**Hand-over note: combustible gas leak detector**

I visited a distributor who supplies gas fitters and building maintenance crews. They want a handheld detector that finds leaks of methane, propane and butane at pipe joints, valves and appliances. It must show where the leak is; it need not measure it exactly. They expect to take 50,000 a year. It is a middle-priced trade tool, so cost matters, but it must not feel flimsy.

**How it is used**
- One hand holds it and works the keys. The user picks one of three sensitivities and moves a flexible probe along the joint.
- The gas level must be seen in a dark cupboard and also heard. The sound can be muted.
- It switches itself off if forgotten, and the user can disable that.
- The places are cellars and plant rooms, damp and dusty, but not classified explosive zones.

**Targets**
- Responds to 100 ppm of methane.
- The probe's tip reaches at least 350 mm beyond the body and passes through a 20 mm gap.
- The probe bends to a 30 mm radius and stays as bent, even with the detector held level.
- People will grab the probe to pick the thing up. It must take 100 N sideways, 30 mm out from the body.
- The body, without the probe, is at most 170 × 75 × 35 mm, for a tool pouch.
- At most 300 g, ready to use.
- At least 5 hours of searching on one set of ordinary shop-bought cells, changed on site with no more than a small screwdriver.
- Survives a 1 m drop onto concrete.
- Joints are often wet with soapy leak spray. The tip must stand drips, and the user must be able to dry it out or renew the sensor on site.

The designer's answer:

## What the probe does to the body

The hardest load is the grab. I take 100 N at the end of the rigid root, 32 mm out from the body. That is 3.2 N m where the probe leaves the body, and 5.25 N m at the end of the plastic shells, 52.5 mm from the load. Next come the probe's own weight held level, the drop, and 5 hours on small cells.

## Sensor in the tip, not behind a pump

A pump could draw gas down the probe to a sensor in the case. Three AAA cells give about 3 Wh at this load, so 5 hours allows 0.6 W. Heater, display and electronics take 0.5 W, and the 0.1 W left will not drive a useful pump. The sensor therefore goes in the tip, where gas reaches it by diffusion.

It is a bought tin dioxide sensor in a TO-5 can, with a 5 V, 0.28 W heater. Its resistance falls in combustible gas, which suits finding rather than measuring.

## A probe that stays put

A telescopic rod has the reach but cannot follow a 30 mm radius. A bought friction gooseneck can: steel, 7.5 mm across with a 4 mm bore, sheathed to 8 mm. It is 340 mm long, with 13 mm at each end inside a crimped brass ferrule. Four 0.9 mm wires run through the bore.

Held level, a head of about 40 g at 340 mm and the tube's 62 g at 157 mm make 0.13 + 0.10 = 0.23 N m. The tube holds 0.7 N m.

## Keeping the root from prying the case open

The simple root is a ferrule clamped between two shell halves. Over an 8 mm seat, 3.2 N m becomes 400 N, and in one direction that pries the seam apart against two small screws in plastic.

Instead, a one-piece ABS shoulder cap closes the top of the case. The ferrule's knurled shank is melted into it and held by a washer and thin M8 × 1 nut. The shank is as long as the cap's 8 mm boss, so the nut tightens on brass.

Four ribs of the cap pass through the shells' end wall and hook under it at front and back. Each neck is 2 × 14 mm. Bending all four the weak way gives 5,250 / (4 × 2 × 14² / 6) = 20 MPa, about half of what ABS yields at.

## Two shells and a rubber skin

The shells are red ABS with 2 mm walls under a moulded-on TPE skin, nominally 1.6 mm. The skin stops at raised panels round the display, the keys and the battery door. It stands 0.8 mm above those panels, so a flat floor does not touch them. The body narrows to 53 mm at the hand.

Four 2.2 mm screws close the case. The front bosses enter the rear shell as dowels. Over the 110.5 mm between upper and lower pairs, mould shrinkage varies by some tenths of a millimetre. Only the upper sockets are round, which lines up the end walls for the hooks. The lower ones are slots 0.6 mm longer than wide.

## Display and keys in one stack

A backlit segment LCD shows seven bars behind a 39 × 31 mm opening. The 2 mm polycarbonate window is taped under a ledge. Two foam cushions, squeezed from 1 to 0.7 mm, or 0.6 mm with the window's tape, hold the glass down. The LCD frame's rim sits 0.3 mm behind the window. The 0.1 mm tape uses part of that, and a hard push lands on the rim before the glass.

Separate switches would need a keycap each and leave gaps for dust. One silicone mat makes five keys and a sixth dome under the hard red power key. Carbon pills close gold pads on the board after 1 mm. Shell ribs squeeze the mat by 0.2 mm.

## Three thin cells

Two AA cells hold more energy, but at 14.5 mm against 10.5 mm they thicken the body from 30 to 34 mm, 1 mm inside the limit, for running time nobody asked for. Three AAA cells lie side by side in the rear shell and give 4.5 V. A step-up converter keeps the heater at 5 V as they run down.

Plated steel contacts are pushed into slots, and springs compressed by 3.5 mm press each cell with about 4 N. The door has two tabs and one M2 screw in a brass insert, because that screw is undone often.

## A head that can be opened wet

The brass holder screws on the tip ferrule with thread-locker, and the sensor cap screws on the holder by hand. The joint that is meant to open is therefore the one that does. The sensor plugs into four sockets on a small board bedded in epoxy, with a foam ring keeping drips from its pins.

Gas enters through a 6 mm end opening, backed by gauze, and four 2.5 mm side holes, which still breathe when the nose is pressed on a pipe. The grommet at the root is nitrile, because silicone vapour poisons this kind of sensor.

## Making 50,000 a year

- Shells, door, power key, LCD frame, collar and shoulder cap are injection moulded, with draft and cored bosses. The cap is pulled along the probe's axis, and two slides form its hooks.
- The grips are moulded over the shells, each as one connected skin.
- The keypad is compression moulded over its pills.
- Contacts are stamped and nickel plated, and their springs coiled.
- Ferrules, holder and sensor cap are turned from brass bar and plated. The ferrules are CW617N, a hot-forging brass of limited cold ductility, so their crimps must be tested.
- Window, cushions and seal are die-cut.
- Both circuit boards are FR-4 with soldered parts, though most of the main board's, with converter, buzzer and plugs, aren't in the model yet; the main board's key pads are gold plated.
- Gooseneck, sensor, sockets, gauze, LCD, backlight, pills, sleeves, grommet, cells and fasteners are bought.

## Order of assembly

1. Mould the grips on the shells. Put window, power key, keypad and the finished board in the front shell.
2. Fit ferrule, washer, nut and collar to the shoulder cap.
3. Crimp the gooseneck into both ferrules, shrink the sleeves over the crimps and screw on the holder.
4. Thread the harness, solder it to the sensor board, draw it back and bed the board. Fit grommet, seal, sensor and cap.
5. Hook the shoulder cap into the front shell and plug in the harness.
6. Load the rear shell with contacts, plug in the battery leads, and close the case with four screws.
7. Fit cells and door, then calibrate.

## Check against the brief

- **100 ppm methane:** to be tested, with propane and butane. The maker rates this sensor from 500 ppm, so a more sensitive one may be needed.
- **Reach:** met, 32 + 314 + 24 + 9 + 17 = 396 mm.
- **20 mm gap:** met, the head is 15.5 mm across.
- **30 mm radius:** to be tested; I expect about 20 mm. The last 50 mm of the probe is rigid.
- **Stays as bent:** met, 0.23 N m against 0.7.
- **100 N sideways:** to be tested. The hook necks work out at 20 MPa, but some inside corners are sharp and need radii. The ferrule's seat, hook tips and slotted end wall are still to be worked out.
- **Body size:** met, 150 × 63.8 × 30 mm over the side pads.
- **Mass:** to be tested; the pieces drawn add up to about 290 g with cells, close to the limit. If the main board's missing parts exceed the 10 g left, the brass must be thinned.
- **5 hours:** to be tested; 3 Wh / 0.5 W = 6 h. Long beeping shortens it, as the buzzer adds some 60 mA on used cells, or 0.2 W. Sounding all the time leaves 3 / 0.7 = 4.3 h, a miss, so it must beep in pulses, on for less than half the time, or draw less.
- **Cell change:** met, one small screw.
- **1 m drop:** to be tested.
- **Wet tip:** drips to be tested. Drying and sensor change need no tool, but the cap is smooth, so unscrewing it with wet fingers is to be tested; if it slips, it needs a knurl. A new sensor also needs calibrating, and how the user does that must be settled before release.
- **One-handed keys, display in the dark, three sensitivities, sound and mute, automatic shut-off and disabling it:** to be tested on samples.
- **Cost:** not costed.

Some weak spots stay open. The sensor cap has 48 mm² of holes, but gauze and seal leave only about 27 mm² free, which may slow the response; if samples are slow, the gauze must be coarser. The case has open sound holes and no gasket, so it isn't for rain, and its life in damp, dusty cellars isn't shown. The holes need a membrane, and the case a damp and dust test. The moulds need steep shut-offs at the hook slots, and the case screws and root nut need slim drivers. The main board needs rails for panel assembly. The converter's current and the sensor can's temperature, estimated at 60 °C, must be measured on the first sample.

design.py (build123d, millimetres) builds the pieces and their assembly, and ends with product, the parts list, where each made piece names the folder of its shop programs. Its other words: bodies: what moves as one, the first standing still; joins: how the copies of a body hold; joints: a tree, each at 0 in the pose drawn; holds_by: the pair that keeps a setting, or hand, or load; flexible: thin and springy; cables: drawn only; order: each copy with the way it comes from, and how far; show: about six seconds of the product at work; stands: false if it is held, hung or bolted down; limbs: a latch, tab or flap that bends as part of its piece; yearly: how many are made in a year; spec: the ratings, loads, sizes and flows of such a product; turn: leaves its place by turning. Part 1 of 2:

FILE: design.py
"""Handheld combustible gas leak detector with a gooseneck probe.

The case is built with X across, Y along it from the feet, and Z out from the parting of its shells.
The round pieces of the probe are built along Z, away from the case.
"""
import math
from functools import cache

from build123d import *


# Case
WALL, SKIN, STEP, DRAFT = 2, 1.6, 0.8, 1.5  # ABS, TPE, height of the red panels in the TPE
BOTTOM, SEAM, TOP = 4.2, 129.5, 150  # end of the shells, seam and top of the shoulder cap
RAMP = (72, 78)  # the slope from the keys up to the display
HEAD_FACE, KEY_FACE = 14.2, 11
DEEP = HEAD_FACE + STEP
# y, half width, height of the front, bevel
ROWS = [(0, 22.5, 9.5, 4), (4, 26, 12.5, 5.3), (31.5, 28, 12.5, 5.3), (37, 26.7, 11.8, 4.7), (50, 27.1, 11.8, 4.8),
        (61, 27.8, 11.8, 4.8), (RAMP[0], 28.8, 11.8, 4.8), (RAMP[1], 30.7, DEEP, 5.3), (SEAM + 1, 30.7, DEEP, 5.3)]
BACK_ROWS = [(y, half, DEEP if y else DEEP - 3, bevel) for y, half, _, bevel in ROWS]
# Right halves of outlines, from the bottom up: x, y, corner radius
UPPER_PANEL = [(14.8, 48.5, 4), (21.3, RAMP[0], 0), (23.8, RAMP[1], 0), (23.8, 121.8, 2)]
LOWER_PANEL = [(18.9, 6.2, 0.6), (21.4, 35.8, 0.6), (17, 37.9, 0.6), (14.2, 29.9, 7.5)]
BACK_PANEL = [(19, 6.2, 1), (20, RAMP[0], 0), (23.8, RAMP[1] + 4, 0), (23.8, 126, 2)]
SHIELD = [(15.8, 28, 0), (24, 75, 0)]
GROOVE_AT, GROOVE_PITCH, GROOVE_SLANT, GROOVE_DEPTH = (20.2, 44.1), (2, 10.3), 12, 0.7
PAD_Y, PAD_LENGTH, PAD_HEIGHT = 103.5, 28, 1.2
SEAM_EDGE = 0.7  # the grips' chamfer along the seam
LIP, LAND = 1.2, 0.95  # the front shell's lip, and the rear shell's rim outside it
SCREW, PILOT, CLEAR, SCREW_HEAD, BOSS = 2.2, 1.75, 2.5, 4.8, 5
BOARD_SCREW, CASE_SCREW = 6.5, 9.5  # lengths
FOOT_SCREWS, TOP_SCREWS = [[(-x, y), (x, y)] for x, y in ((13, 11.5), (19.5, 122))]
CASE_SCREWS = FOOT_SCREWS + TOP_SCREWS
BOSS_END, DOWEL, BOSS_FLOOR, RIB = 1.5, 2, 1.6, 1.2  # the front shell's bosses enter the rear shell's as dowels
FOOT_SLOT = 0.6  # the upper dowels set the shells' ends in line; the lower ones and their screws lie in slots, so much longer than wide
SCREW_SEAT = BOSS_END + DOWEL + BOSS_FLOOR
HEAD_IN, KEY_IN = HEAD_FACE - STEP - WALL, KEY_FACE - STEP - WALL

# Display
DISPLAY_Y, OPENING, PANE, PANE_Z = 97.8, (39, 31), (45, 39.5, 2), 11
GLASS, LIGHT, LIGHT_Z = (42, 37, 2.8), (42, 34, 2.5), 5
GLASS_Z, LIGHT_Y = LIGHT_Z + LIGHT[2], DISPLAY_Y - (GLASS[1] - LIGHT[1]) / 2
CUSHION = (GLASS[0], 3, 1)  # foam between glass and window, squeezed to 0.7
CUSHIONS = [(0, DISPLAY_Y + s * (GLASS[1] - CUSHION[1]) / 2) for s in (-1, 1)]
LCD_PINS = [((i - 4.5) * 2.54, DISPLAY_Y + 17.3) for i in range(10)]
LIGHT_PINS = [(x, LIGHT_Y - 13) for x in (-1.27, 1.27)]
FRAME_GAP = 0.3  # between the LCD frame's rim and the window: room for the window's tape, 0.1 thick, and for scatter
FRAME_PEGS = [(x, DISPLAY_Y) for x in (-20.5, 20.5)]
BOARD_RIBS = [(x, DISPLAY_Y - 6) for x in (-22.5, 22.5)]  # they take a push on the window to the rear shell
DIAL, BAR_RADII, RANGE_RADII, FIELD, FIELD_Y, FIELD_PITCH = Vector(0, 90.5), (12, 19), (9.2, 11.2), (9.2, 3.4), 87.5, 14
BARS = [(11, 33), (37, 63), (67, 88), (92, 111), (116, 134), (138, 154), (158, 170)]  # degrees about the dial's centre

# Keys
KEY_ROWS, KEY_HEIGHT, KEY_TOP, KEY_PLAY, STROKE = (67.1, 56.1), 7, 12.8, 0.2, 1
KEY_SPANS = [(-3.8, 3.8, 0, 0), (8, 16.1, 0.8, 0), (4.8, 13, 0.8, 1)]  # from x, to x, slant of the outer side, row
POWER_Y, POWER_TOP = 38.6, 14
POWER_KEY = [(4.6, POWER_Y - 4.1, 2), (6.9, POWER_Y + 4.1, 2)]
MAT, MAT_OUTLINE = 1, [(8.5, 31, 1), (8.5, 45, 2), (16, 49, 2), (20, 65, 0), (20, 73.6, 1)]
MAT_RIBS = [(34, 72.8), (32, sum(KEY_ROWS) / 2), (28, 50.4), (14, 32)]  # length, y
PILL, MAT_SQUEEZE = (3.5, 0.5), 0.2

# Boards
BOARD, BOARD_Z = 1.6, 2
BOARD_TOP = BOARD_Z + BOARD
BOARD_OUTLINE = [(18, 30, 2), (24, 76, 0), (24, 118, 1), (12, 118, 1), (12, 126, 2)]
BOARD_SCREWS = [(s * x, y) for x, y in ((13.5, 38), (8.5, 122)) for s in (-1, 1)]
PROBE_PLUG, BATTERY_PLUG, PLUG_PITCH, PLUG_HEIGHT = (0, 121.5), (17, 75.5), 1.25, 7.3  # JST GH, 4 and 2 ways
SENSOR_BOARD = (10.5, 1)
SENSOR_PINS = [(-1.8, 1.8), (-1.8, -1.8), (1.8, -1.8), (1.8, 1.8)]  # TO-5, on a 5.08 circle
SENSOR_PADS = [(-3.4, 0), (0, -3.4), (3.4, 0), (0, 3.4)]  # on the back only
SENSOR_PIN, PIN_DEPTH, PIN_SOCKET = 0.55, 3.2, (1.4, 3.5)
LEAD_HOLE, SOCKET_HOLE, PEG_HOLE = 0.9, PIN_SOCKET[0] + 0.1, 2.2

# Battery well for IEC R03 (AAA) cells, 10.5 x 44.5 at most
CELL, CELL_PITCH, CELL_Z = (10.3, 44.3), 10.8, 7.1
STRIP, PIP, CONTACT_WIDTH, BARB = 0.4, 0.8, 9, 0.35
SPRING_D, SPRING_WIRE, SPRING_FITTED, SPRING_FREE = 4, 0.4, 5.5, 9
PIP_TOP = SPRING_D - 2 * (SPRING_WIRE + PIP)  # the pip's foot fills the spring's end
WELL_Y, WELL_WIDTH, WELL_FLOOR = 44.5, 3 * CELL_PITCH + 0.2, CELL_Z - CELL[0] / 2
WELL_SPAN = CELL[1] + PIP + SPRING_FITTED  # between the faces of the contacts
DOOR, DOOR_WIDTH, DOOR_ENDS, DOOR_TABS, DOOR_SCREW = 1.5, 35.6, (7.6, 78), (-9, 9), (0, 11.5)
DOOR_Z = HEAD_FACE - DOOR
TAB_REACH, TAB_THICKNESS = 1.7, 1.2
DOOR_LENGTH, DOOR_Y, DOOR_BOSS_Z, DOOR_SCREW_Z, TAB = DOOR_ENDS[1] - DOOR_ENDS[0], sum(DOOR_ENDS) / 2, DOOR_Z - 1.7, HEAD_FACE - 2, 6
TAB_PLAY, INSERT, DOOR_THREAD = 0.25, (3, 4), (2, 6)  # M2 insert and screw: across, long
NAIL_NOTCH, NAIL_NOTCHES, NAIL_BEVEL = (10, 2), (-9.5, 9.5), 0.7
BUZZER_Y, SOUND_HOLE, SOUND_RING = 107, 1.8, 3.8

# Shoulder cap: y, half width, half depth, bevel or corner radius
CAP_BASE = [(SEAM, 30.5, 14.7, 5.3), (133, 30, 14.3, 5.8), (136, 27.6, 13.4, 6.2), (139.5, 22.8, 11, 6), (143, 17, 6.5, 3.5)]
CAP_NECK = [(133, 24.5, 13.4, 12), (142.5, 18, 12, 10), (148.5, 13.2, 10.5, 8), (TOP, 11.2, 9.6, 7)]
CAP_ROOM = [(SEAM - 0.5, 28.6, 12.8, 8), (133, 27.6, 12.3, 8), (136.5, 23, 11.3, 9), (141, 16.5, 10.2, 9), (TOP - 2, 11.2, 8.7, 7)]
NUT_SEAT, WASHER, NUT = TOP - 8, (16, 8.4, 1.6), (13, 4)
# Four ribs of the cap pass through the shells' end walls, and hook under them at front and back: x, half depth
HOOKS = [(s * x, reach) for x, reach in ((13.7, 11), (24.4, 9.5)) for s in (-1, 1)]
HOOK, HOOK_Y, HOOK_NECK, HOOK_NIP = 2, SEAM - WALL - 4.5, 7, 0.04

# Probe
NECK, NECK_CORE, NECK_BORE, RIBS, SOCKET = 8, 7.5, 4, 156, 13  # over the sheath, over the steel, bore, ribs, bare steel at each end
NECK_BENDS = (0, 12, 36, 66, 102, 126, RIBS)  # the ribs at which its drawn lengths meet
LENGTHS = len(NECK_BENDS) - 1
WIRE, GROMMET = 0.9, (4.2, 2.4)  # the grommet free, outside and bore: the ferrule closes it to 2.0 on the four wires' 2.2
COLLAR = (18.4, 12, 16)  # base, top, height
FLUTES, FLUTE, FLUTE_START, FLUTE_LEAN = 8, 2, 4.3, 7
FERRULE, SLEEVE = 10, (11, 16.5)
STUD, STUD_PITCH, ROOT_STUD, TIP_STUD = 8, 1, 16, 9  # M8 x 1
FLANGE, SHANK = (14, 2.5), TOP - NUT_SEAT  # both knurled; the shank is as long as the cap's boss, so the nut tightens on brass
KNURL_FIT, CRIMP_PLAY = 0.08, 0.2  # how tight a moulded bore is on a knurl, and the socket's room before it is crimped
ROOT_BARREL, TIP_BARREL = COLLAR[2] + SLEEVE[1] - 0.5, 24
HEAD_D, HOLDER, SPIGOT, HEAD_THREAD, HEAD_PITCH = 15.5, 9, 5, 13, 0.5  # M13 x 0.5: its seven turns are as strong as the spigot's wall
SENSOR_CAP, CAP_END, CHAMBER, INLET, VENT, VENT_AT = 17, 1, 10.6, 6, 2.5, 9.4
CAN, CAN_FLANGE, CAN_TAB, CAN_LIFT = (8.1, 7.8), (9.2, 0.5), 0.9, 1.4  # TO-5
SEAL, GAUZE, GAUZE_GROOVE = (12, 6, 2), (11.3, 0.3), (11.5, 0.5)
CAP_BORE, CAP_ROOF = 10, SENSOR_CAP - CAP_END  # the tap drill runs on past the vents and the can's tab
NECK_START = Vector(0, 0, TOP + ROOT_BARREL)
NECK_WAY = [(-3, 3, 206.5), (-18.5, 12, 226.5), (-42.5, 25, 220.5), (-51, 36, 192), (-35, 42, 162.5), (0, 43, 150), (22.5, 42, 155),
            (40.5, 39, 167.5), (56.5, 34, 181.5), (67.5, 23, 190), (73, 5, 190)]
NECK_END, HEAD_WAY = Vector(70.5, -13, 178.5), Vector(-0.31, -0.56, -0.77).normalized()

# Turned outlines: radius, z
RELIEF_D, RELIEF, EASE = STUD - 1.4 * STUD_PITCH, 1.5 * STUD_PITCH, 0.5
SPIGOT_RELIEF_D, SPIGOT_RELIEF, WIRE_ROOM, HOLDER_CONE = HEAD_THREAD - 0.8, 1.1, (9.5, 5), 4
HEAD_EDGE, NOSE_EDGE, CAP_THREAD, BOARD_SEAT = 0.2, 0.8, SPIGOT + 2.5 * HEAD_PITCH, SENSOR_BOARD[0] + 0.1


def ferrule_profile(barrel, stud, shank=0):
    """From the stud's tip, with the face that bears at z = 0. The mouths are eased for gooseneck and harness."""
    r, socket = FERRULE / 2, (NECK_CORE + CRIMP_PLAY) / 2
    flange = [(r, 0), (FLANGE[0] / 2, 0), (FLANGE[0] / 2, FLANGE[1]), (r, FLANGE[1])] if shank else []
    return [(RELIEF_D / 2, -stud), (STUD / 2, (STUD - RELIEF_D) / 2 - stud), (STUD / 2, -shank - RELIEF), (RELIEF_D / 2, -shank - RELIEF), (RELIEF_D / 2, -shank),
            (r - 0.2, -shank), (r, 0.2 - shank), *flange, (r, barrel), (socket + EASE, barrel), (socket, barrel - EASE), (socket, barrel - SOCKET),
            (NECK_BORE / 2, barrel - SOCKET), (NECK_BORE / 2, EASE - stud), (NECK_BORE / 2 + EASE, -stud)]


HOLDER_PROFILE = [(FERRULE / 2 - 0.2, 0), (HEAD_D / 2, HOLDER_CONE), (HEAD_D / 2, HOLDER - HEAD_EDGE), (HEAD_D / 2 - HEAD_EDGE, HOLDER),
                  (SPIGOT_RELIEF_D / 2, HOLDER), (SPIGOT_RELIEF_D / 2, HOLDER + SPIGOT_RELIEF), (HEAD_THREAD / 2, HOLDER + SPIGOT_RELIEF),
                  (HEAD_THREAD / 2, HOLDER + SPIGOT - 0.4), (SPIGOT_RELIEF_D / 2, HOLDER + SPIGOT), (BOARD_SEAT / 2, HOLDER + SPIGOT),
                  (BOARD_SEAT / 2, HOLDER + SPIGOT - SENSOR_BOARD[1]), (WIRE_ROOM[0] / 2, HOLDER + SPIGOT - SENSOR_BOARD[1]),
                  (WIRE_ROOM[0] / 2, HOLDER + SPIGOT - WIRE_ROOM[1]), (STUD / 2, HOLDER + SPIGOT - WIRE_ROOM[1]), (STUD / 2, 0)]
CAP_PROFILE = [(HEAD_D / 2 - HEAD_EDGE, 0), (HEAD_D / 2, HEAD_EDGE), (HEAD_D / 2, SENSOR_CAP - NOSE_EDGE), (HEAD_D / 2 - NOSE_EDGE, SENSOR_CAP),
               (INLET / 2, SENSOR_CAP), (INLET / 2, CAP_ROOF), (GAUZE_GROOVE[0] / 2, CAP_ROOF), (GAUZE_GROOVE[0] / 2, CAP_ROOF - GAUZE_GROOVE[1]),
               (CHAMBER / 2, CAP_ROOF - GAUZE_GROOVE[1]), (CHAMBER / 2, CAP_BORE), ((HEAD_THREAD - HEAD_PITCH) / 2, CAP_BORE),
               ((HEAD_THREAD - HEAD_PITCH) / 2, CAP_THREAD), (HEAD_THREAD / 2, CAP_THREAD), (HEAD_THREAD / 2, HEAD_EDGE), (HEAD_THREAD / 2 + HEAD_EDGE, 0)]

LOW = (Align.CENTER, Align.CENTER, Align.MIN)
LEAN = math.tan(math.radians(DRAFT))


def level(z):
    return Plane.XY.offset(z)


def station(y):
    return Plane.XZ.offset(-y)


def both(half):
    return half + [(-x, y, r) for x, y, r in reversed(half)]


def outline(corners, grow=0):
    """A polygon with rounded corners, grown all round."""
    points = [Vector(x, y) for x, y, _ in corners]
    normals = [(b - a).normalized().cross(Vector(0, 0, 1)) for a, b in zip(points[-1:] + points, points)]
    turns = list(zip(normals, normals[1:] + normals))
    points = [p + (m + n) * grow / (1 + m.dot(n)) for p, (m, n) in zip(points, turns)]
    with BuildSketch() as sketch:
        Polygon(*points, align=None)
        for p, (m, n), (*_, r) in zip(points, turns, corners):
            if r:
                fillet(sketch.vertices().sort_by_distance(p)[0], r + grow * math.copysign(1, m.cross(n).Z))
    return sketch.sketch


def stack(corners, *layers):
    """A ruled solid through layers (z, growth) of one outline; z may be a function of y."""
    wires = []
    for z, grow in layers:
        lift = lambda p: (p.X, p.Y, z(p.Y) if callable(z) else z)
        wires.append(Wire([Edge.make_line(lift(e @ 0), lift(e @ 1)) if e.geom_type == GeomType.LINE else Edge.make_three_point_arc(*(lift(e @ t) for t in (0, 0.5, 1)))
                           for e in outline(corners, grow).wire().edges()]))
    return Solid.make_loft(wires, ruled=True)


def hull(rows, inset=0, ruled=True):
    """Half of the case's body above the parting, with bevelled and blended sides."""
    with BuildPart() as body:
        for y, half, high, bevel in rows:
            w, h, b = half - inset, high - inset, bevel - 0.6 * inset
            with BuildSketch(station(y)):
                add(outline(both([(w, 0, 0), (w - LEAN * (h - b), h - b, 3), (w - b, h, 3)])))
        loft(ruled=ruled)
    return body.part


def between(part, y0, y1):
    """Cuts both ends with draft."""
    with BuildPart() as cut:
        add(part)
        split(bisect_by=Plane((0, y0, 0), z_dir=(0, 1, -LEAN / 2)))
        split(bisect_by=Plane((0, y1, 0), z_dir=(0, -1, -LEAN / 2)))
    return cut.part


def face_at(y):
    return KEY_FACE + (HEAD_FACE - KEY_FACE) * min(max((y - RAMP[0]) / (RAMP[1] - RAMP[0]), 0), 1)


def shell_rows(front):
    return [(y, half, face_at(y) + STEP if front else DEEP, bevel) for y, half, _, bevel in ROWS[1:]]


def room(front, depth=WALL):
    return between(hull(shell_rows(front), SKIN + depth), BOTTOM + depth, SEAM - depth)


def rim(depth, end=SEAM - 4, start=BOTTOM):
    """The outline at the parting, so far inside the shell's outer face."""
    rows = [(start + depth, ROWS[1][1] + depth / 14), *[row[:2] for row in ROWS[2:-1]], (end, ROWS[-1][1])]
    return both([(half - SKIN - depth, y, 0) for y, half in rows])


def key_outlines():
    keys = []
    for x0, x1, slant, row in KEY_SPANS:
        y0, y1 = KEY_ROWS[row] - KEY_HEIGHT / 2, KEY_ROWS[row] + KEY_HEIGHT / 2
        corners = [(x1 - slant, y0, 1.4), (x1 + slant, y1, 1.4), (x0, y1, 1.4), (x0, y0, 1.4)]
        keys += [corners, both(corners)[4:]][:2 if slant else 1]
    return keys


KEYS = key_outlines()
PILLS = [(sum(c[0] for c in key) / 4, sum(c[1] for c in key) / 4) for key in KEYS] + [(0, POWER_Y)]


def box(width, length, y, r=0, x=0):
    return [(x + u * width / 2, y + v * length / 2, r) for u, v in ((1, -1), (1, 1), (-1, 1), (-1, -1))]


PLUNGER = box(7, 5.4, POWER_Y, 1)  # the keypad's sixth key, under the hard power key
NOTCH_OUTLINES = [box(NAIL_NOTCH[0], 2 * NAIL_NOTCH[1], DOOR_ENDS[0], 1, x) for x in NAIL_NOTCHES]


def post(d, z0, z1, taper=0.5, slot=0):
    """A drafted cylinder, d across at z0 and narrower toward z1; a slot draws it out along Y."""
    with BuildPart() as part:
        for z, r in ((z0, d / 2), (z1, d / 2 - abs(z1 - z0) * math.tan(math.radians(taper)))):
            with BuildSketch(level(z)):
                if slot:
                    SlotCenterToCenter(slot, 2 * r, rotation=90)
                else:
                    Circle(r)
        loft()
    return part.part


@cache
def shell_blank(front):
    """A shell before it is hollowed: the body under the grip, and the panels that stand up through it."""
    with BuildPart() as blank:
        add(hull(shell_rows(front), SKIN))
        if front:
            with BuildSketch(Plane.YZ):
                Polygon((0, 5), (SEAM, 5), (SEAM, HEAD_FACE), (RAMP[1], HEAD_FACE), (RAMP[0], KEY_FACE), (0, KEY_FACE), align=None)
            face = extrude(amount=30, both=True, mode=Mode.PRIVATE)
            for panel in (UPPER_PANEL, LOWER_PANEL):
                add(stack(both(panel), (KEY_IN, 0.3), (DEEP, 0.2)) & face)
        else:
            add(stack(both(BACK_PANEL), (HEAD_IN, 0.3), (HEAD_FACE, 0.25)))
    return between(blank.part, BOTTOM, SEAM)


def end_notch():
    """The ways through the end wall for the harness and the cap's hooks."""
    with BuildPart() as notch:
        with BuildSketch(station(SEAM + 1)):
            Trapezoid(14, 10, 75)
            with Locations(*[(x, 0) for x, _ in HOOKS]):
                Trapezoid(HOOK + 0.85, 2 * HOOK_NECK + 0.1, 89)
        extrude(amount=WALL + 2)
    return notch.part


def boss_ribs(front):
    """They tie the upper bosses to the walls."""
    with BuildPart() as ribs:
        for x, y in TOP_SCREWS:
            for rib in [box(RIB, 6, y + 3, 0, x), box(8, RIB, y, 0, x + math.copysign(4, x))][:2 if front else 1]:
                add(stack(rib, (BOSS_END, -0.1), (HEAD_IN + 0.5, 0)))
        add(room(front, WALL - 0.4), mode=Mode.INTERSECT)
    return ribs.part


@cache
def make_front_shell():
    with BuildPart() as shell:
        add(shell_blank(True))
        add(room(True), mode=Mode.SUBTRACT)
        # Lip, set back at the foot by the play of the slots
        add(stack(rim(LAND + 0.1, start=BOTTOM + FOOT_SLOT / 2), (-LIP, 0), (0, 0)) - stack(rim(WALL - 0.03, SEAM), (-LIP, 0), (0, 0)))
        add(end_notch(), mode=Mode.SUBTRACT)
        # Ribs that clamp the keypad, and screw bosses
        for width, y in MAT_RIBS:
            add(stack(box(width, 1, y), (BOARD_TOP + MAT - MAT_SQUEEZE, 0), (face_at(y) - STEP - 1, 0.08)))
        add(boss_ribs(True))
        for places, z in ((CASE_SCREWS, -BOSS_END - DOWEL), (BOARD_SCREWS, BOARD_TOP)):
            for x, y in places:
                with Locations((x, y)):
                    add(post(BOSS, face_at(y) - STEP - 1, z))
                    add(post(PILOT, z, face_at(y) - STEP - 1.2), mode=Mode.SUBTRACT)
        # Window and key holes
        add(stack(box(*OPENING, DISPLAY_Y, 0.6), (PANE_Z, 0), (PANE_Z + PANE[2] + 0.2, 0), (DEEP, 1.8)), mode=Mode.SUBTRACT)
        add(stack(box(*PANE[:2], DISPLAY_Y, 1), (HEAD_IN - 0.5, 0.2), (PANE_Z + PANE[2], 0.2)), mode=Mode.SUBTRACT)
        for key in KEYS:
            add(stack(key, (KEY_IN - 0.1, KEY_PLAY), (KEY_FACE - 0.5, KEY_PLAY), (KEY_FACE + 0.2, KEY_PLAY + 0.8)), mode=Mode.SUBTRACT)
        add(stack(both(POWER_KEY), (KEY_IN - 0.1, KEY_PLAY), (KEY_FACE, KEY_PLAY)), mode=Mode.SUBTRACT)
    return shell.part


def contact_places():
    """Middle x, width and end of the well (1: toward the display) of each contact."""
    return [(s * x, width, s) for s in (1, -1) for x, width in ((-CELL_PITCH / 2, CONTACT_WIDTH + CELL_PITCH), (CELL_PITCH, CONTACT_WIDTH))]

@cache
def make_rear_shell():
    with BuildPart() as shell:
        add(shell_blank(False))
        add(room(False), mode=Mode.SUBTRACT)
        add(stack(rim(LAND, SEAM - 3.8), (-1, 0), (LIP + 0.2, 0)), mode=Mode.SUBTRACT)
        add(end_notch(), mode=Mode.SUBTRACT)
        # Outside of the well, posts behind the keys, ribs behind the display, bosses
        add(stack(box(WELL_WIDTH, WELL_SPAN, WELL_Y, 0.5), (WELL_FLOOR - 1.5, 1.7), (HEAD_IN + 0.5, 1.9)))
        with Locations(*[(s * WELL_WIDTH / 2, sum(KEY_ROWS) / 2) for s in (-1, 1)]):
            add(post(2.8, WELL_FLOOR - 1, -BOARD_Z))
        for x, y in BOARD_RIBS:
            add(stack(box(1, 16, y, 0, x), (-BOARD_Z, 0), (HEAD_IN + 0.5, 0.13)))
        add(boss_ribs(False))
        for places, slot in ((TOP_SCREWS, 0), (FOOT_SCREWS, FOOT_SLOT)):
            with Locations(*places):
                add(post(SCREW_HEAD + 3, HEAD_IN + 0.5, BOSS_END, 1))
                add(post(SCREW_HEAD + 0.2, DEEP, SCREW_SEAT, 0.7, slot), mode=Mode.SUBTRACT)
                add(post(BOSS, BOSS_END, BOSS_END + DOWEL, slot=slot), mode=Mode.SUBTRACT)
                add(post(CLEAR, 0, SCREW_SEAT, 0, slot), mode=Mode.SUBTRACT)
        with Locations(DOOR_SCREW):
            add(post(9.4, HEAD_IN + 0.5, DOOR_Z - 3.2))
            add(post(2 * INSERT[0] + 0.5, DOOR_Z - 3, DOOR_BOSS_Z - INSERT[1] - 3))
            add(post(7.2, DEEP, DOOR_BOSS_Z), mode=Mode.SUBTRACT)
            add(post(INSERT[0], DOOR_BOSS_Z, DOOR_BOSS_Z - INSERT[1] - 1.5), mode=Mode.SUBTRACT)
        # Door seat, windows for its tabs, well, slots for the contacts
        add(stack(box(DOOR_WIDTH, DOOR_LENGTH, DOOR_Y, 1), (DOOR_Z, 0.2), (DEEP, 0.2)), mode=Mode.SUBTRACT)
        for x in DOOR_TABS:
            add(stack(box(TAB + 0.6, 5, DOOR_ENDS[1] - 2.3, 0, x), (HEAD_IN - 0.5, 0), (DEEP, 0)), mode=Mode.SUBTRACT)
        add(stack(box(WELL_WIDTH, WELL_SPAN - 2.4, WELL_Y, 0.5), (WELL_FLOOR, 0), (DEEP, 0.15)), mode=Mode.SUBTRACT)
        for x in (-CELL_PITCH / 2, CELL_PITCH / 2):
            add(stack(box(1, 30, WELL_Y, 0, x), (WELL_FLOOR - 0.5, 0), (WELL_FLOOR + 2.5, 0)))
        for x, width, end in contact_places():
            y = WELL_Y + end * (WELL_SPAN + STRIP) / 2
            add(stack(box(width, STRIP, y, 0, x), (WELL_FLOOR, 0.08), (DEEP, 0.2)), mode=Mode.SUBTRACT)
            add(stack(box(width - 1.8, 2, y - end, 0, x), (WELL_FLOOR, 0), (DEEP, 0.12)), mode=Mode.SUBTRACT)
            if width == CONTACT_WIDTH:
                add(stack(box(3, 1.2, y - end * 0.4, 0, x), (0, 0), (WELL_FLOOR + 1, 0)), mode=Mode.SUBTRACT)
        # Sound holes
        with Locations((0, BUZZER_Y, HEAD_FACE)):
            Hole(SOUND_HOLE / 2, WALL + 1)
            with PolarLocations(SOUND_RING, 6):
                Hole(SOUND_HOLE / 2, WALL + 1)
    return shell.part


@cache
def grip_blank(front):
    """The outer form of a grip, solid."""
    rows = ROWS if front else BACK_ROWS
    face = face_at if front else lambda y: HEAD_FACE
    _, half, high, bevel = rows[-1]
    seam = [(SEAM - SEAM_EDGE, half, high, bevel), (SEAM + SEAM_EDGE, half - SEAM_EDGE, high - SEAM_EDGE, bevel - 0.6 * SEAM_EDGE)]
    with BuildPart() as grip:
        add([hull(rows[:4]), hull(rows[3:7], ruled=False), hull(rows[6:-1] + seam)])
        # Finger grooves
        floor = hull(rows[3:7], GROOVE_DEPTH, ruled=False)
        groove = stack(box(14, 4.6, 0, 0.5, 7), (-1, 0), (DEEP + 1, 0.6))
        for i in range(3):
            cutter = Pos(GROOVE_AT[0] + i * GROOVE_PITCH[0], GROOVE_AT[1] + i * GROOVE_PITCH[1]) * Rot(Z=-GROOVE_SLANT) * groove - floor
            add([cutter, cutter.mirror(Plane.YZ)], mode=Mode.SUBTRACT)
        # Side pads
        for side in (-1, 1):
            add(stack(box(2 * PAD_HEIGHT + 2, PAD_LENGTH, PAD_Y, 1.5, side * (ROWS[-1][1] - 1)), (0, 0), (4.5, -0.15), (6, -1.3)))
        # The end between the feet
        high = face(0)
        with BuildPart(mode=Mode.SUBTRACT):
            for z, half, y in ((-1, 16.5, 2.5), (high - 1.8, 16.8, 2.8), (high + 2.2, 19.2, 6.3)):
                with BuildSketch(level(z)):
                    Polygon((-half - 2.5, -1), (half + 2.5, -1), (half, y), (-half, y), align=None)
            loft(ruled=True)
        if front:
            add(stack(both(SHIELD), (KEY_FACE + 0.3, 0.3), (KEY_FACE + 2 * STEP, -0.7)))
            add(stack(both(POWER_KEY), (KEY_FACE + STEP, 3.2), (POWER_TOP - 0.5, 1.5)))
            add(stack(both(POWER_KEY), (KEY_IN, KEY_PLAY + 0.1), (POWER_TOP - 1.2, KEY_PLAY + 0.15), (POWER_TOP, 1.3)), mode=Mode.SUBTRACT)
        # Bevelled openings for the panels
        for panel in (UPPER_PANEL, LOWER_PANEL) if front else (BACK_PANEL,):
            add(stack(both(panel), (KEY_IN, -0.2), (lambda y: face(y) - 0.2, -0.2), (lambda y: face(y) + 1.9, 1.7), (DEEP + 3, 1.8)), mode=Mode.SUBTRACT)
    return between(grip.part, 0, SEAM)


def make_grip(front):
    with BuildPart() as grip:
        add(grip_blank(front))
        add(shell_blank(front), mode=Mode.SUBTRACT)
    return grip.part


def make_front_grip():
    return make_grip(True)


def make_rear_grip():
    return make_grip(False)


def make_battery_door():
    with BuildPart() as door:
        with BuildSketch(level(DOOR_Z)), Locations((0, DOOR_Y)):
            RectangleRounded(DOOR_WIDTH, DOOR_LENGTH, 1)
        extrude(amount=DOOR, taper=1)
        with BuildSketch(Plane.YZ):
            with Locations((DOOR_ENDS[1], HEAD_IN - TAB_PLAY)):
                Polygon((-1.5, 1.7), (-1.5, -TAB_THICKNESS), (TAB_REACH, -TAB_THICKNESS), (TAB_REACH, -0.3), (1, 0), (0, 0), (0, 1.7), align=None)
        tab = extrude(amount=TAB / 2, both=True, mode=Mode.PRIVATE)
        with Locations(*[(x, 0) for x in DOOR_TABS]):
            add(tab)
        with Locations(DOOR_SCREW):
            add(post(6.8, DOOR_Z + 0.5, DOOR_BOSS_Z))
            with Locations((0, 0, HEAD_FACE)):
                CounterBoreHole(CLEAR / 2, SCREW_HEAD / 2 - 0.1, HEAD_FACE - DOOR_SCREW_Z)
        for notch in NOTCH_OUTLINES:  # bevelled underneath, so that a nail gets under the edge
            add(stack(notch, (DOOR_Z, NAIL_BEVEL), (DOOR_Z + NAIL_BEVEL, 0), (HEAD_FACE, 0.05)), mode=Mode.SUBTRACT)
    return door.part


def cap_loft(rows, bevelled=False):
    with BuildPart() as body:
        for y, w, h, c in rows:
            with BuildSketch(station(y)):
                add(outline(both([(w - c, -h, 4), (w, c - h, 4), (w, h - c, 4), (w - c, h, 4)]) if bevelled else box(2 * w, 2 * h, 0, c)))
        loft()
    return body.part


def cap_rib(x, y0, y1, width, depth):
    with BuildPart() as rib:
        with BuildSketch(station(y0)), Locations((x, 0)):
            Rectangle(width, depth)
        extrude(amount=y0 - y1, taper=-0.5)
    return rib.part


def hook_throat(x, reach):
    """The room between a hook and its shoulder, which nip the shell's end wall; its mouth is eased."""
    shoulder, hook = SEAM - HOOK_NECK * LEAN / 2, lambda z: (SEAM - WALL + HOOK_NIP - z * LEAN / 2, z)
    with BuildPart() as throat:
        with BuildSketch(Plane.YZ.offset(x)):
            Polygon((shoulder, HOOK_NECK), (shoulder, reach - 0.6), (SEAM, reach + 0.1), (SEAM - WALL - 0.5, reach + 0.1), hook(reach - 0.6), hook(HOOK_NECK), align=None)
        extrude(amount=HOOK, both=True)
    return throat.part


@cache
def make_shoulder_cap():
    with BuildPart() as inside:  # the ribbed boss of the probe, and the ribs of the hooks
        add(Rot(X=-90) * post(FLANGE[0], TOP, NUT_SEAT, 1))
        add([cap_rib(0, NUT_SEAT + 0.3, TOP, *size) for size in ((RIB, 30), (30, RIB))])
        add([cap_rib(x, HOOK_Y, TOP, HOOK, 30) for x, _ in HOOKS])
    with BuildPart() as cap:
        add([cap_loft(CAP_BASE, True), cap_loft(CAP_NECK)])
        with BuildPart(mode=Mode.SUBTRACT):
            add(cap_loft(CAP_ROOM))
            add(inside.part, mode=Mode.SUBTRACT)
        for x, reach in HOOKS:
            throat = hook_throat(x, reach)
            add(cap_rib(x, HOOK_Y, SEAM, HOOK, 2 * reach))
            add([throat, throat.mirror(Plane.XY)], mode=Mode.SUBTRACT)
        with BuildSketch(station(TOP - SHANK / 2)):  # seat of the root's knurl, drafted both ways
            Circle((FERRULE - KNURL_FIT) / 2)
        extrude(amount=SHANK / 2, both=True, taper=-0.5, mode=Mode.SUBTRACT)
    return cap.part


def turned(profile):
    with BuildPart() as part:
        with BuildSketch(Plane.XZ):
            Polygon(*profile, align=None)
        revolve(axis=Axis.Z)
    return part.part


def make_collar():
    base, top, high, seat = COLLAR[0] / 2, COLLAR[1] / 2, COLLAR[2], (FLANGE[0] - KNURL_FIT) / 2
    with BuildPart() as flute:
        Cylinder(FLUTE / 2, high, align=LOW)
        fillet(flute.edges().sort_by(Axis.Z)[0], 0.4 * FLUTE)
    with BuildPart() as collar:
        # It grips the root's flange with its thick end, and clears the barrel
        add(turned([(base, 0), (top, high), (FERRULE / 2 + 0.05, high), (FERRULE / 2 + 0.2, high - 6), (base - 3, FLUTE_START),
                    (seat, FLANGE[1] + 0.3), (seat, 0.4), (seat + 0.3, 0)]))
        with PolarLocations(base - 0.85, FLUTES), Locations(Location((0, 0, FLUTE_START), (0, -FLUTE_LEAN, 0))):
            add(flute.part, mode=Mode.SUBTRACT)
    return collar.part


def make_window():
    with BuildPart() as window:
        with BuildSketch():
            RectangleRounded(*PANE[:2], 1)
        extrude(amount=PANE[2])
    return window.part


def make_lcd_cushion():
    with BuildPart() as cushion:
        with BuildSketch():
            RectangleRounded(*CUSHION[:2], 0.5)
        extrude(amount=CUSHION[2])
    return cushion.part


def make_keypad():
    base, floor = BOARD_TOP + MAT, BOARD_TOP + STROKE + PILL[1]
    with BuildPart() as pad:
        with BuildSketch(level(BOARD_TOP)):
            add(outline(both(MAT_OUTLINE)))
        extrude(amount=MAT)
        for key in KEYS:
            add(stack(key, (base, 1), (base + 1, 0), (KEY_TOP - 0.6, 0), (KEY_TOP - 0.15, -0.3), (KEY_TOP, -0.8)))
        add(stack(PLUNGER, (base, 1), (base + 1, 0), (POWER_TOP - 1.5, 0)))
        for key in [*KEYS, PLUNGER]:  # webs 0.35 thick, which snap through at about 2 N
            add(stack(key, (BOARD_TOP, 1.15), (floor - 1.1, 1.1), (floor, 0)), mode=Mode.SUBTRACT)
        with BuildSketch(level(BOARD_TOP)):  # channels that let the air pass from key to key
            with Locations(*[(0, y) for y in KEY_ROWS]):
                Rectangle(20, 1.2)
            with Locations((0, (KEY_ROWS[0] + POWER_Y) / 2)):
                Rectangle(1.2, KEY_ROWS[0] - POWER_Y)
        extrude(amount=0.3, mode=Mode.SUBTRACT)
    return pad.part


def make_pill():
    with BuildPart() as pill:
        Cylinder(PILL[0] / 2, PILL[1], align=LOW)
    return pill.part


def make_power_key():
    key = both(POWER_KEY)
    with BuildPart() as cap:
        add(stack(key, (KEY_IN, 0), (POWER_TOP - 0.6, -0.08), (POWER_TOP - 0.15, -0.4), (POWER_TOP, -0.9)))
        add(stack(key, (KEY_IN - 1, 0.9), (KEY_IN, 0.9)))
        add(stack(PLUNGER, (KEY_IN - 1, -0.1), (POWER_TOP - 1.5, -0.3)), mode=Mode.SUBTRACT)  # squeezes the plunger
    return cap.part


def make_lcd_frame():  # its rim stops a pushed window short of the glass
    with BuildPart() as frame:
        with BuildSketch(level(BOARD_TOP)):
            with Locations((0, DISPLAY_Y)):
                RectangleRounded(GLASS[0] + 3.1, GLASS[1] + 3.1, 1)
        extrude(amount=PANE_Z - FRAME_GAP - BOARD_TOP, taper=0.75)
        with BuildSketch(level(LIGHT_Z)):  # seat of backlight and glass
            with Locations((0, DISPLAY_Y)):
                RectangleRounded(GLASS[0] + 0.4, GLASS[1] + 0.4, 0.5)
        extrude(amount=HEAD_IN - LIGHT_Z, taper=-0.75, mode=Mode.SUBTRACT)
        with BuildSketch(level(BOARD_TOP)):  # way for their pins
            with Locations((0, DISPLAY_Y + 1.25)):
                RectangleRounded(GLASS[0] - 6, GLASS[1] - 2.5, 1)
        extrude(amount=LIGHT_Z - BOARD_TOP, mode=Mode.SUBTRACT)
        with Locations(*[(x, y, BOARD_Z) for x, y in FRAME_PEGS]):
            Cylinder(PEG_HOLE / 2 - 0.2, BOARD, align=LOW)
    return frame.part


def make_backlight():
    with BuildPart() as light:
        with Locations((0, LIGHT_Y, LIGHT_Z)):
            Box(*LIGHT, align=LOW)
        with Locations(*[(x, y, BOARD_Z - 1) for x, y in LIGHT_PINS]):
            Cylinder(0.3, LIGHT_Z - BOARD_Z + 1, align=LOW)
    return light.part


def make_lcd():
    ray = lambda a: DIAL + Vector(40, 0).rotate(Axis.Z, a)
    with BuildPart() as lcd:
        with Locations((0, DISPLAY_Y, GLASS_Z)):
            Box(*GLASS, align=LOW)
        with Locations(*[(x, y, BOARD_Z - 1) for x, y in LCD_PINS]):
            Cylinder(0.3, GLASS_Z - BOARD_Z + 1, align=LOW)
        # The seven bars, their three ranges and the sensitivity fields, drawn open as they pass the backlight
        for inner, outer, spans in ((*BAR_RADII, BARS), (*RANGE_RADII, [(7, BARS[1][1]), (BARS[2][0], BARS[3][1]), (BARS[4][0], 173)])):
            with BuildSketch(level(GLASS_Z)):
                for a, b in spans:
                    Polygon(DIAL, ray(a), ray(b), align=None)
                with Locations(DIAL):
                    Circle(outer, mode=Mode.INTERSECT)
                    Circle(inner, mode=Mode.SUBTRACT)
        with BuildSketch(level(GLASS_Z)):
            with Locations((0, FIELD_Y)), GridLocations(FIELD_PITCH, 0, 3, 1):
                RectangleRounded(*FIELD, 0.5)
        extrude(amount=GLASS[2], mode=Mode.SUBTRACT)
    return lcd.part


def make_main_board():
    with BuildPart() as board:
        with BuildSketch():
            add(outline(both(BOARD_OUTLINE)))
            for places, d in ((BOARD_SCREWS, CLEAR), (FRAME_PEGS, PEG_HOLE), (LCD_PINS + LIGHT_PINS, LEAD_HOLE)):
                with Locations(*places):
                    Circle(d / 2, mode=Mode.SUBTRACT)
        extrude(amount=BOARD)
    return board.part


def make_sensor_board():
    with BuildPart() as board:
        Cylinder(SENSOR_BOARD[0] / 2, SENSOR_BOARD[1], align=LOW)
        with Locations(*SENSOR_PINS):
            Hole(SOCKET_HOLE / 2)
    return board.part


def make_pin_socket():
    r, length, bore = PIN_SOCKET[0] / 2, PIN_SOCKET[1], SENSOR_PIN / 2
    return turned([(0, -length), (r, -length), (r, 0), (r + 0.2, 0), (r + 0.2, 0.3), (bore, 0.3), (bore, -PIN_DEPTH), (0, -PIN_DEPTH)])


def make_sensor_seal():  # foam under the can, which keeps spray from the pins and insulates them
    return tube(*SEAL)


def make_sensor():
    with BuildPart() as sensor:
        with Locations((0, 0, CAN_LIFT)):
            Cylinder(CAN[0] / 2, CAN[1], align=LOW)
            Cylinder(CAN_FLANGE[0] / 2, CAN_FLANGE[1], align=LOW)
            Box(CAN_TAB, CAN_FLANGE[0] / 2 + CAN_TAB, CAN_FLANGE[1], align=(Align.CENTER, Align.MIN, Align.MIN))
        chamfer(sensor.edges().sort_by(Axis.Z)[-1], 0.6)
        with Locations(*[(x, y, -PIN_DEPTH) for x, y in SENSOR_PINS]):
            Cylinder(SENSOR_PIN / 2, CAN_LIFT + PIN_DEPTH, align=LOW)
    return sensor.part


def make_gauze():
    with BuildPart() as gauze:
        with BuildSketch():
            Circle(GAUZE[0] / 2)
            with Locations(*[p for p in GridLocations(0.6, 0.6, 11, 11).local_locations if p.position.length < INLET / 2]):
                Rectangle(0.4, 0.4, mode=Mode.SUBTRACT)
        extrude(amount=GAUZE[1])
    return gauze.part


def contact_outline(cells):
    """A contact in the flat, from the well's floor up, with a barb on each side that bites into its slot; a terminal has a solder tag."""
    half, high = (CONTACT_WIDTH + (cells - 1) * CELL_PITCH) / 2, 2 * (CELL_Z - WELL_FLOOR)
    tag = [(1.2, -3, 0.4), (1.2, 0, 0.3)] if cells == 1 else []
    return both(tag + [(half - 0.1, 0, 0.3), (half - 0.1, 1.5, 0), (half + BARB, 3, 0), (half - 0.1, 3.3, 0), (half - 0.1, high, 0.4)])


def pips(cells):
    return [((i - (cells - 1) / 2) * CELL_PITCH, CELL_Z - WELL_FLOOR) for i in range(cells)]


def make_contact(cells):
    with BuildPart() as contact:
        with BuildSketch():
            add(outline(contact_outline(cells)))
        extrude(amount=STRIP)
        for z, mode in ((STRIP, Mode.ADD), (0, Mode.SUBTRACT)):
            with Locations(*[(x, y, z) for x, y in pips(cells)]):
                Cone(PIP_TOP / 2 + PIP, PIP_TOP / 2, PIP, align=LOW, mode=mode)
    return contact.part


def make_bridge_contact():
    return make_contact(2)


def make_terminal_contact():
    return make_contact(1)


def tube(outer, inner, length):
    return turned([(inner / 2, 0), (outer / 2, 0), (outer / 2, length), (inner / 2, length)])


def make_cell_spring():
    return tube(SPRING_D, SPRING_D - 2 * SPRING_WIRE, SPRING_FITTED)


def make_cell():
    r, length = CELL[0] / 2, CELL[1]
    return turned([(0, 0), (r - 0.4, 0), (r, 0.5), (r, length - 1.7), (r - 0.4, length - 1.2), (1.85, length - 1.2), (1.85, length), (0, length)])


def make_screw(length):
    return turned([(0, -length), (0.2, -length), (SCREW / 2, 1.8 - length), (SCREW / 2, 0), (2.1, 0), (2.1, 1.05), (1.4, 1.8), (0, 1.8)])


def make_door_insert():
    r, bore, length = INSERT[0] / 2, DOOR_THREAD[0] / 2, INSERT[1]
    return turned([(bore, -length), (r, -length), (r, 0), (bore, 0)])

def make_door_screw():
    r, length = DOOR_THREAD[0] / 2, DOOR_THREAD[1]
    return turned([(0, -length), (r, -length), (r, 0), (2, 0), (2, 0.7), (1.2, 1.6), (0, 1.6)])


def make_nut():
    with BuildPart() as nut:
        with BuildSketch():
            RegularPolygon(NUT[0] / 2, 6, major_radius=False)
            Circle(STUD / 2, mode=Mode.SUBTRACT)
        extrude(amount=NUT[1])
    return nut.part


def make_root_ferrule():
    return turned(ferrule_profile(ROOT_BARREL, ROOT_STUD, SHANK))


def make_tip_ferrule():
    return turned(ferrule_profile(TIP_BARREL, TIP_STUD))


def make_sensor_holder():
    return turned(HOLDER_PROFILE)


def make_sensor_cap():
    with BuildPart() as cap:
        add(turned(CAP_PROFILE))
        with Locations((0, 0, SENSOR_CAP - VENT_AT)):
            for turn in ((90, 0, 0), (0, 90, 0)):
                Cylinder(VENT / 2, 2 * HEAD_D, rotation=turn, mode=Mode.SUBTRACT)
    return cap.part


def make_sleeve():  # as shrunk
    r, bore, length = SLEEVE[0] / 2, FERRULE / 2 - 0.045, SLEEVE[1]
    return turned([(NECK / 2, -0.5), (r - 0.4, -0.5), (r, 0), (r, length - 0.5), (bore, length - 0.5), (bore, 0), (NECK / 2, 0)])


def make_grommet():  # grips the harness where it leaves the root
    r, bore = GROMMET[0] / 2, GROMMET[1] / 2
    return turned([(bore, -1), (r + 0.8, -1), (r + 0.8, 0), (r, 0), (r, 4), (r - 0.4, 5), (bore, 5)])


NECK_PATH = Edge.make_spline([NECK_START, *map(Vector, NECK_WAY), NECK_END], tangents=[Vector(0, 0, 1), HEAD_WAY], scale=False)


def neck_planes():
    """Planes across the gooseneck, three to a rib, which don't twist."""
    planes, across = [], Vector(1, 0, 0)
    for i in range(3 * RIBS + 1):
        way = NECK_PATH % (i / (3 * RIBS))
        across = (across - way * across.dot(way)).normalized()
        planes.append(Plane(NECK_PATH @ (i / (3 * RIBS)), across, way))
    return planes


NECK_PLANES = neck_planes()


def make_gooseneck(i):
    planes = NECK_PLANES[3 * NECK_BENDS[i]:3 * NECK_BENDS[i + 1] + 1]
    outer = [(NECK if k % 3 else NECK_CORE, p) for k, p in enumerate(planes)]
    bore = [(NECK_BORE, p) for p in planes[::3]]
    ball = lambda d, p: [(d * math.cos(a), p.offset(d / 2 * math.sin(a))) for a in (0, 0.35, 0.7, 1)]
    if i == 0:
        outer, bore = [(NECK_CORE, planes[0].offset(-SOCKET)), *outer], [(NECK_BORE, planes[0].offset(-SOCKET)), *bore]
    else:
        outer, bore = outer[1:], ball(NECK_CORE, planes[0])[1:] + bore[2:]
    if i == LENGTHS - 1:
        outer, bore = [*outer, (NECK_CORE, planes[-1].offset(SOCKET))], [*bore, (NECK_BORE, planes[-1].offset(SOCKET))]
    else:
        outer += ball(NECK_CORE - 0.2, planes[-1])[1:]
        bore += [(NECK_BORE, outer[-1][1])]
    skins = [Shell.make_loft([Wire.make_circle(d / 2, p) for d, p in rings], ruled=True) for rings in (outer, bore, (outer[0], bore[0]), (outer[-1], bore[-1]))]
    return Solid(Shell([face for skin in skins for face in skin.faces()])).fix()


FRONT = Rot(X=90)
BACK = FRONT * Rot(Y=180)
ROOT = Pos(Z=TOP)
TIP = NECK_PLANES[-1].location
HEAD = TIP * Pos(Z=TIP_BARREL)
NOSE = HEAD * Pos(Z=HOLDER) * Rot(Z=30)
DISC = HEAD * Pos(Z=HOLDER + SPIGOT)  # the sensor board's face


def well_end(x, end):
    """On the face of a contact at the height of the floor, with Z toward the cell."""
    return BACK * Plane((x, WELL_Y + end * WELL_SPAN / 2, WELL_FLOOR), (end, 0, 0), (0, -end, 0)).location


CELLS = [well_end(i * CELL_PITCH, end) * Pos(Y=CELL_Z - WELL_FLOOR) for i, end in ((-1, 1), (0, -1), (1, 1))]
CONTACTS = [well_end(x, end) * Pos(Z=-STRIP) for x, _, end in contact_places()]

if __name__ == "__main__":
    board_screw, case_screw = make_screw(BOARD_SCREW), make_screw(CASE_SCREW)
    cell, spring, pill, sleeve = make_cell(), make_cell_spring(), make_pill(), make_sleeve()
    bridge, terminal, cushion, socket = make_bridge_contact(), make_terminal_contact(), make_lcd_cushion(), make_pin_socket()
    assembly = Compound(children=[
        FRONT * make_front_shell(),  # Front shell-1
        FRONT * make_front_grip(),  # Front grip-1
        BACK * make_rear_shell(),  # Rear shell-1
        BACK * make_rear_grip(),  # Rear grip-1
        BACK * make_battery_door(),  # Battery door-1
        FRONT * make_shoulder_cap(),  # Shoulder cap-1
        FRONT * Pos(0, DISPLAY_Y, PANE_Z) * make_window(),  # Window-1
        FRONT * make_keypad(),  # Keypad-1
        *[FRONT * Pos(x, y, BOARD_TOP + STROKE) * pill for x, y in PILLS],  # Carbon pill
        FRONT * make_power_key(),  # Power key-1
        FRONT * Pos(Z=BOARD_Z) * make_main_board(),  # Main board-1
        FRONT * make_lcd_frame(),  # LCD frame-1
        FRONT * make_backlight(),  # Backlight-1
        FRONT * make_lcd(),  # LCD-1
        *[FRONT * Pos(x, y, GLASS_Z + GLASS[2]) * cushion for x, y in CUSHIONS],  # LCD cushion
        *[FRONT * Pos(x, y, BOARD_Z) * Rot(X=180) * board_screw for x, y in BOARD_SCREWS],  # Board screw
        *[BACK * Pos(x, y, SCREW_SEAT) * case_screw for x, y in CASE_SCREWS],  # Case screw
        BACK * Pos(*DOOR_SCREW, DOOR_BOSS_Z) * make_door_insert(),  # Door insert-1
        BACK * Pos(*DOOR_SCREW, DOOR_SCREW_Z) * make_door_screw(),  # Door screw-1
        *[place * bridge for place in CONTACTS[::2]],  # Bridge contact
        *[place * terminal for place in CONTACTS[1::2]],  # Terminal contact
        *[place * spring for place in CELLS],  # Cell spring
        *[place * Pos(Z=SPRING_FITTED) * cell for place in CELLS],  # Cell
        ROOT * make_collar(),  # Collar-1
        ROOT * make_root_ferrule(),  # Root ferrule-1
        Pos(Z=NUT_SEAT - WASHER[2]) * tube(*WASHER),  # Washer-1
        Pos(Z=NUT_SEAT - WASHER[2]) * Rot(X=180) * make_nut(),  # Nut-1
        Location() * make_gooseneck(0),  # Gooseneck A-1
        Location() * make_gooseneck(1),  # Gooseneck B-1
        Location() * make_gooseneck(2),  # Gooseneck C-1
        Location() * make_gooseneck(3),  # Gooseneck D-1
        Location() * make_gooseneck(4),  # Gooseneck E-1
        Location() * make_gooseneck(5),  # Gooseneck F-1
        *[place * sleeve for place in (Pos(NECK_START) * Rot(X=180), TIP)],  # Sleeve
        HEAD * Rot(X=180) * make_tip_ferrule(),  # Tip ferrule-1
        ROOT * Pos(Z=-ROOT_STUD) * make_grommet(),  # Grommet-1
        HEAD * make_sensor_holder(),  # Sensor holder-1
        DISC * Pos(Z=-SENSOR_BOARD[1]) * make_sensor_board(),  # Sensor board-1
        *[DISC * Pos(x, y) * socket for x, y in SENSOR_PINS],  # Pin socket
        DISC * make_sensor_seal(),  # Sensor seal-1
        DISC * make_sensor(),  # Gas sensor-1
        NOSE * make_sensor_cap(),  # Sensor cap-1
        NOSE * Pos(Z=CAP_ROOF - GAUZE[1]) * make_gauze(),  # Gauze-1
    ])


def made(name, material, finish, **more):
    return {name: {"folder": name.lower().replace(" ", "_"), "material": material, "finish": finish, **more}}


def thread(male, d, pitch, z0, z1):
    return {"male": male, "d": d, "pitch": pitch, "from": [0, 0, z0], "to": [0, 0, z1]}


def copies(name, count):
    return [f"{name}-{i + 1}" for i in range(count)]


def at(place, *point):
    return (place * Pos(*point)).position


def put(names, way, travel=30):
    return {"put": names.split(", ") if isinstance(names, str) else names, "from": way, "travel": travel}


def group(name, first, *steps):
    return {"group": name, "steps": [{"put": first.split(", ")}, *steps]}


def probe_wire(i, colour):
    """One core of the harness: from its plug on the main board in a slack loop to the root, through the gooseneck, to its pad behind the sensor board."""
    off, x, y = Vector(*SENSOR_PADS[i]).normalized() * WIRE / math.sqrt(2), PROBE_PLUG[0] + (i - 1.5) * PLUG_PITCH, PROBE_PLUG[1]
    return {"d": WIRE, "finish": f"{colour} plastic", "through": [
        ["case", at(FRONT, x, y, BOARD_Z), REAR], ["case", at(FRONT, x, y, BOARD_Z - PLUG_HEIGHT), REAR], ["case", at(FRONT, x, y + 2.5, -9), UP],
        ["case", at(FRONT, x, y + 5, -5.5), FORE], ["case", at(ROOT, off.X, off.Y, -ROOT_STUD - 1), UP],
        *[[NECK_BODIES[sum(rib > k for k in NECK_BENDS[1:-1])], p.from_local_coords(off), p.z_dir] for rib, p in enumerate(NECK_PLANES[::3]) if rib % 6 == 0],
        ["head", at(HEAD, off.X, off.Y, TIP_STUD + 0.5), HEAD_WAY], ["head", at(DISC, *SENSOR_PADS[i], -SENSOR_BOARD[1]), HEAD_WAY]]}


def battery_lead(i, colour):
    """From a terminal's tag past the well, and in a loop behind the board, so that the shells can lie open while it is plugged in."""
    tag, x, y = at(CONTACTS[2 * i + 1], 0, -2.4, STRIP / 2), BATTERY_PLUG[0] + (i - 0.5) * PLUG_PITCH, BATTERY_PLUG[1]
    return {"d": 1, "finish": f"{colour} plastic", "through": [
        ["case", tag, UP], ["case", at(FRONT, tag.X, y - 2.5, 0.5), UP], ["case", at(FRONT, tag.X, y + 8, -8), UP],
        ["case", at(FRONT, (tag.X + x) / 2, y + 26, -8), [1, 0, 0]], ["case", at(FRONT, x, y + 8, -9), DOWN],
        ["case", at(FRONT, x, y, BOARD_Z - PLUG_HEIGHT), FORE], ["case", at(FRONT, x, y, BOARD_Z), FORE]]}


def key_limb(name, i, corners, carried=()):
    xs, ys, _ = zip(*corners)
    return {"name": name, "of": "Keypad-1", "box": [[min(xs) - 0.1, min(ys) - 0.1, BOARD_TOP + MAT + 0.1], [max(xs) + 0.1, max(ys) + 0.1, POWER_TOP]],
            "at": at(FRONT, PILLS[i][0], PILLS[i][1] + KEY_SWING, KEY_FACE - 2), "axis": [1, 0, 0], "range": [0, PRESSED], "with": [f"Carbon pill-{i + 1}", *carried]}


KEY_SWING = 30
PRESSED = math.degrees(STROKE / KEY_SWING)
REAR, FORE, UP, DOWN = [0, 1, 0], [0, -1, 0], [0, 0, 1], [0, 0, -1]
NECK_BODIES, NECK_COPIES = ["case", "neck B", "neck C", "neck D", "neck E", "head"], [f"Gooseneck {name}-1" for name in "ABCDEF"]
NECK_RANGES = [([-90, 20], [-45, 90], [-90, 90]), ([-85, 15], [-90, 90], [-90, 15]), ([-35, 90], [-35, 90], [-90, 30]),
               ([-60, 90], [-80, 70], [-90, 90]), ([-20, 90], [-90, 90], [-90, 90])]
WAYS = ("tilt", "lean", "turn")
REACH = {f"bend {i}.{way}": angle for i, angles in enumerate(((-10, 10, -85), (-5, 20, -55), (0, 5, -85), (10, -15, 60), (0, 25, 50)), 1) for way, angle in zip(WAYS, angles)}
PIN_SOCKETS, LCD_CUSHIONS = copies("Pin socket", 4), copies("LCD cushion", 2)
RED, BLACK = "#e8201a plastic", "#303032 plastic"
product = {
    "name": "Combustible gas leak detector",
    "yearly": 50000,
    "pieces": {
        **made("Front shell", "ABS", RED), **made("Rear shell", "ABS", RED), **made("Battery door", "ABS", RED), **made("Power key", "ABS", RED),
        **made("Front grip", "TPE", "#28282a rubber"), **made("Rear grip", "TPE", "#28282a rubber"),
        **made("Shoulder cap", "ABS", BLACK), **made("Collar", "ABS", BLACK), **made("LCD frame", "ABS", "white plastic"),
        **made("Window", "PC", "clear"), **made("Keypad", "silicone", "#777274 rubber"),
        **made("LCD cushion", "foam", "black rubber"), **made("Sensor seal", "foam", "black rubber"),  # closed-cell EPDM
        **made("Main board", "FR4", "green"), **made("Sensor board", "FR4", "green"),
        **made("Bridge contact", "steel DC01", "nickel"), **made("Terminal contact", "steel DC01", "nickel"), **made("Cell spring", "spring steel", "nickel"),
        **made("Root ferrule", "brass CW617N", "nickel", threads=[thread(True, STUD, STUD_PITCH, -ROOT_STUD, -SHANK - RELIEF)]),
        **made("Tip ferrule", "brass CW617N", "chrome", threads=[thread(True, STUD, STUD_PITCH, -TIP_STUD, -RELIEF)]),
        **made("Sensor holder", "brass C360", "chrome", threads=[thread(False, STUD, STUD_PITCH, 0, HOLDER + SPIGOT - WIRE_ROOM[1]), thread(True, HEAD_THREAD, HEAD_PITCH, HOLDER + SPIGOT_RELIEF, HOLDER + SPIGOT)]),
        **made("Sensor cap", "brass C360", "chrome", threads=[thread(False, HEAD_THREAD, HEAD_PITCH, 0, CAP_THREAD)]),
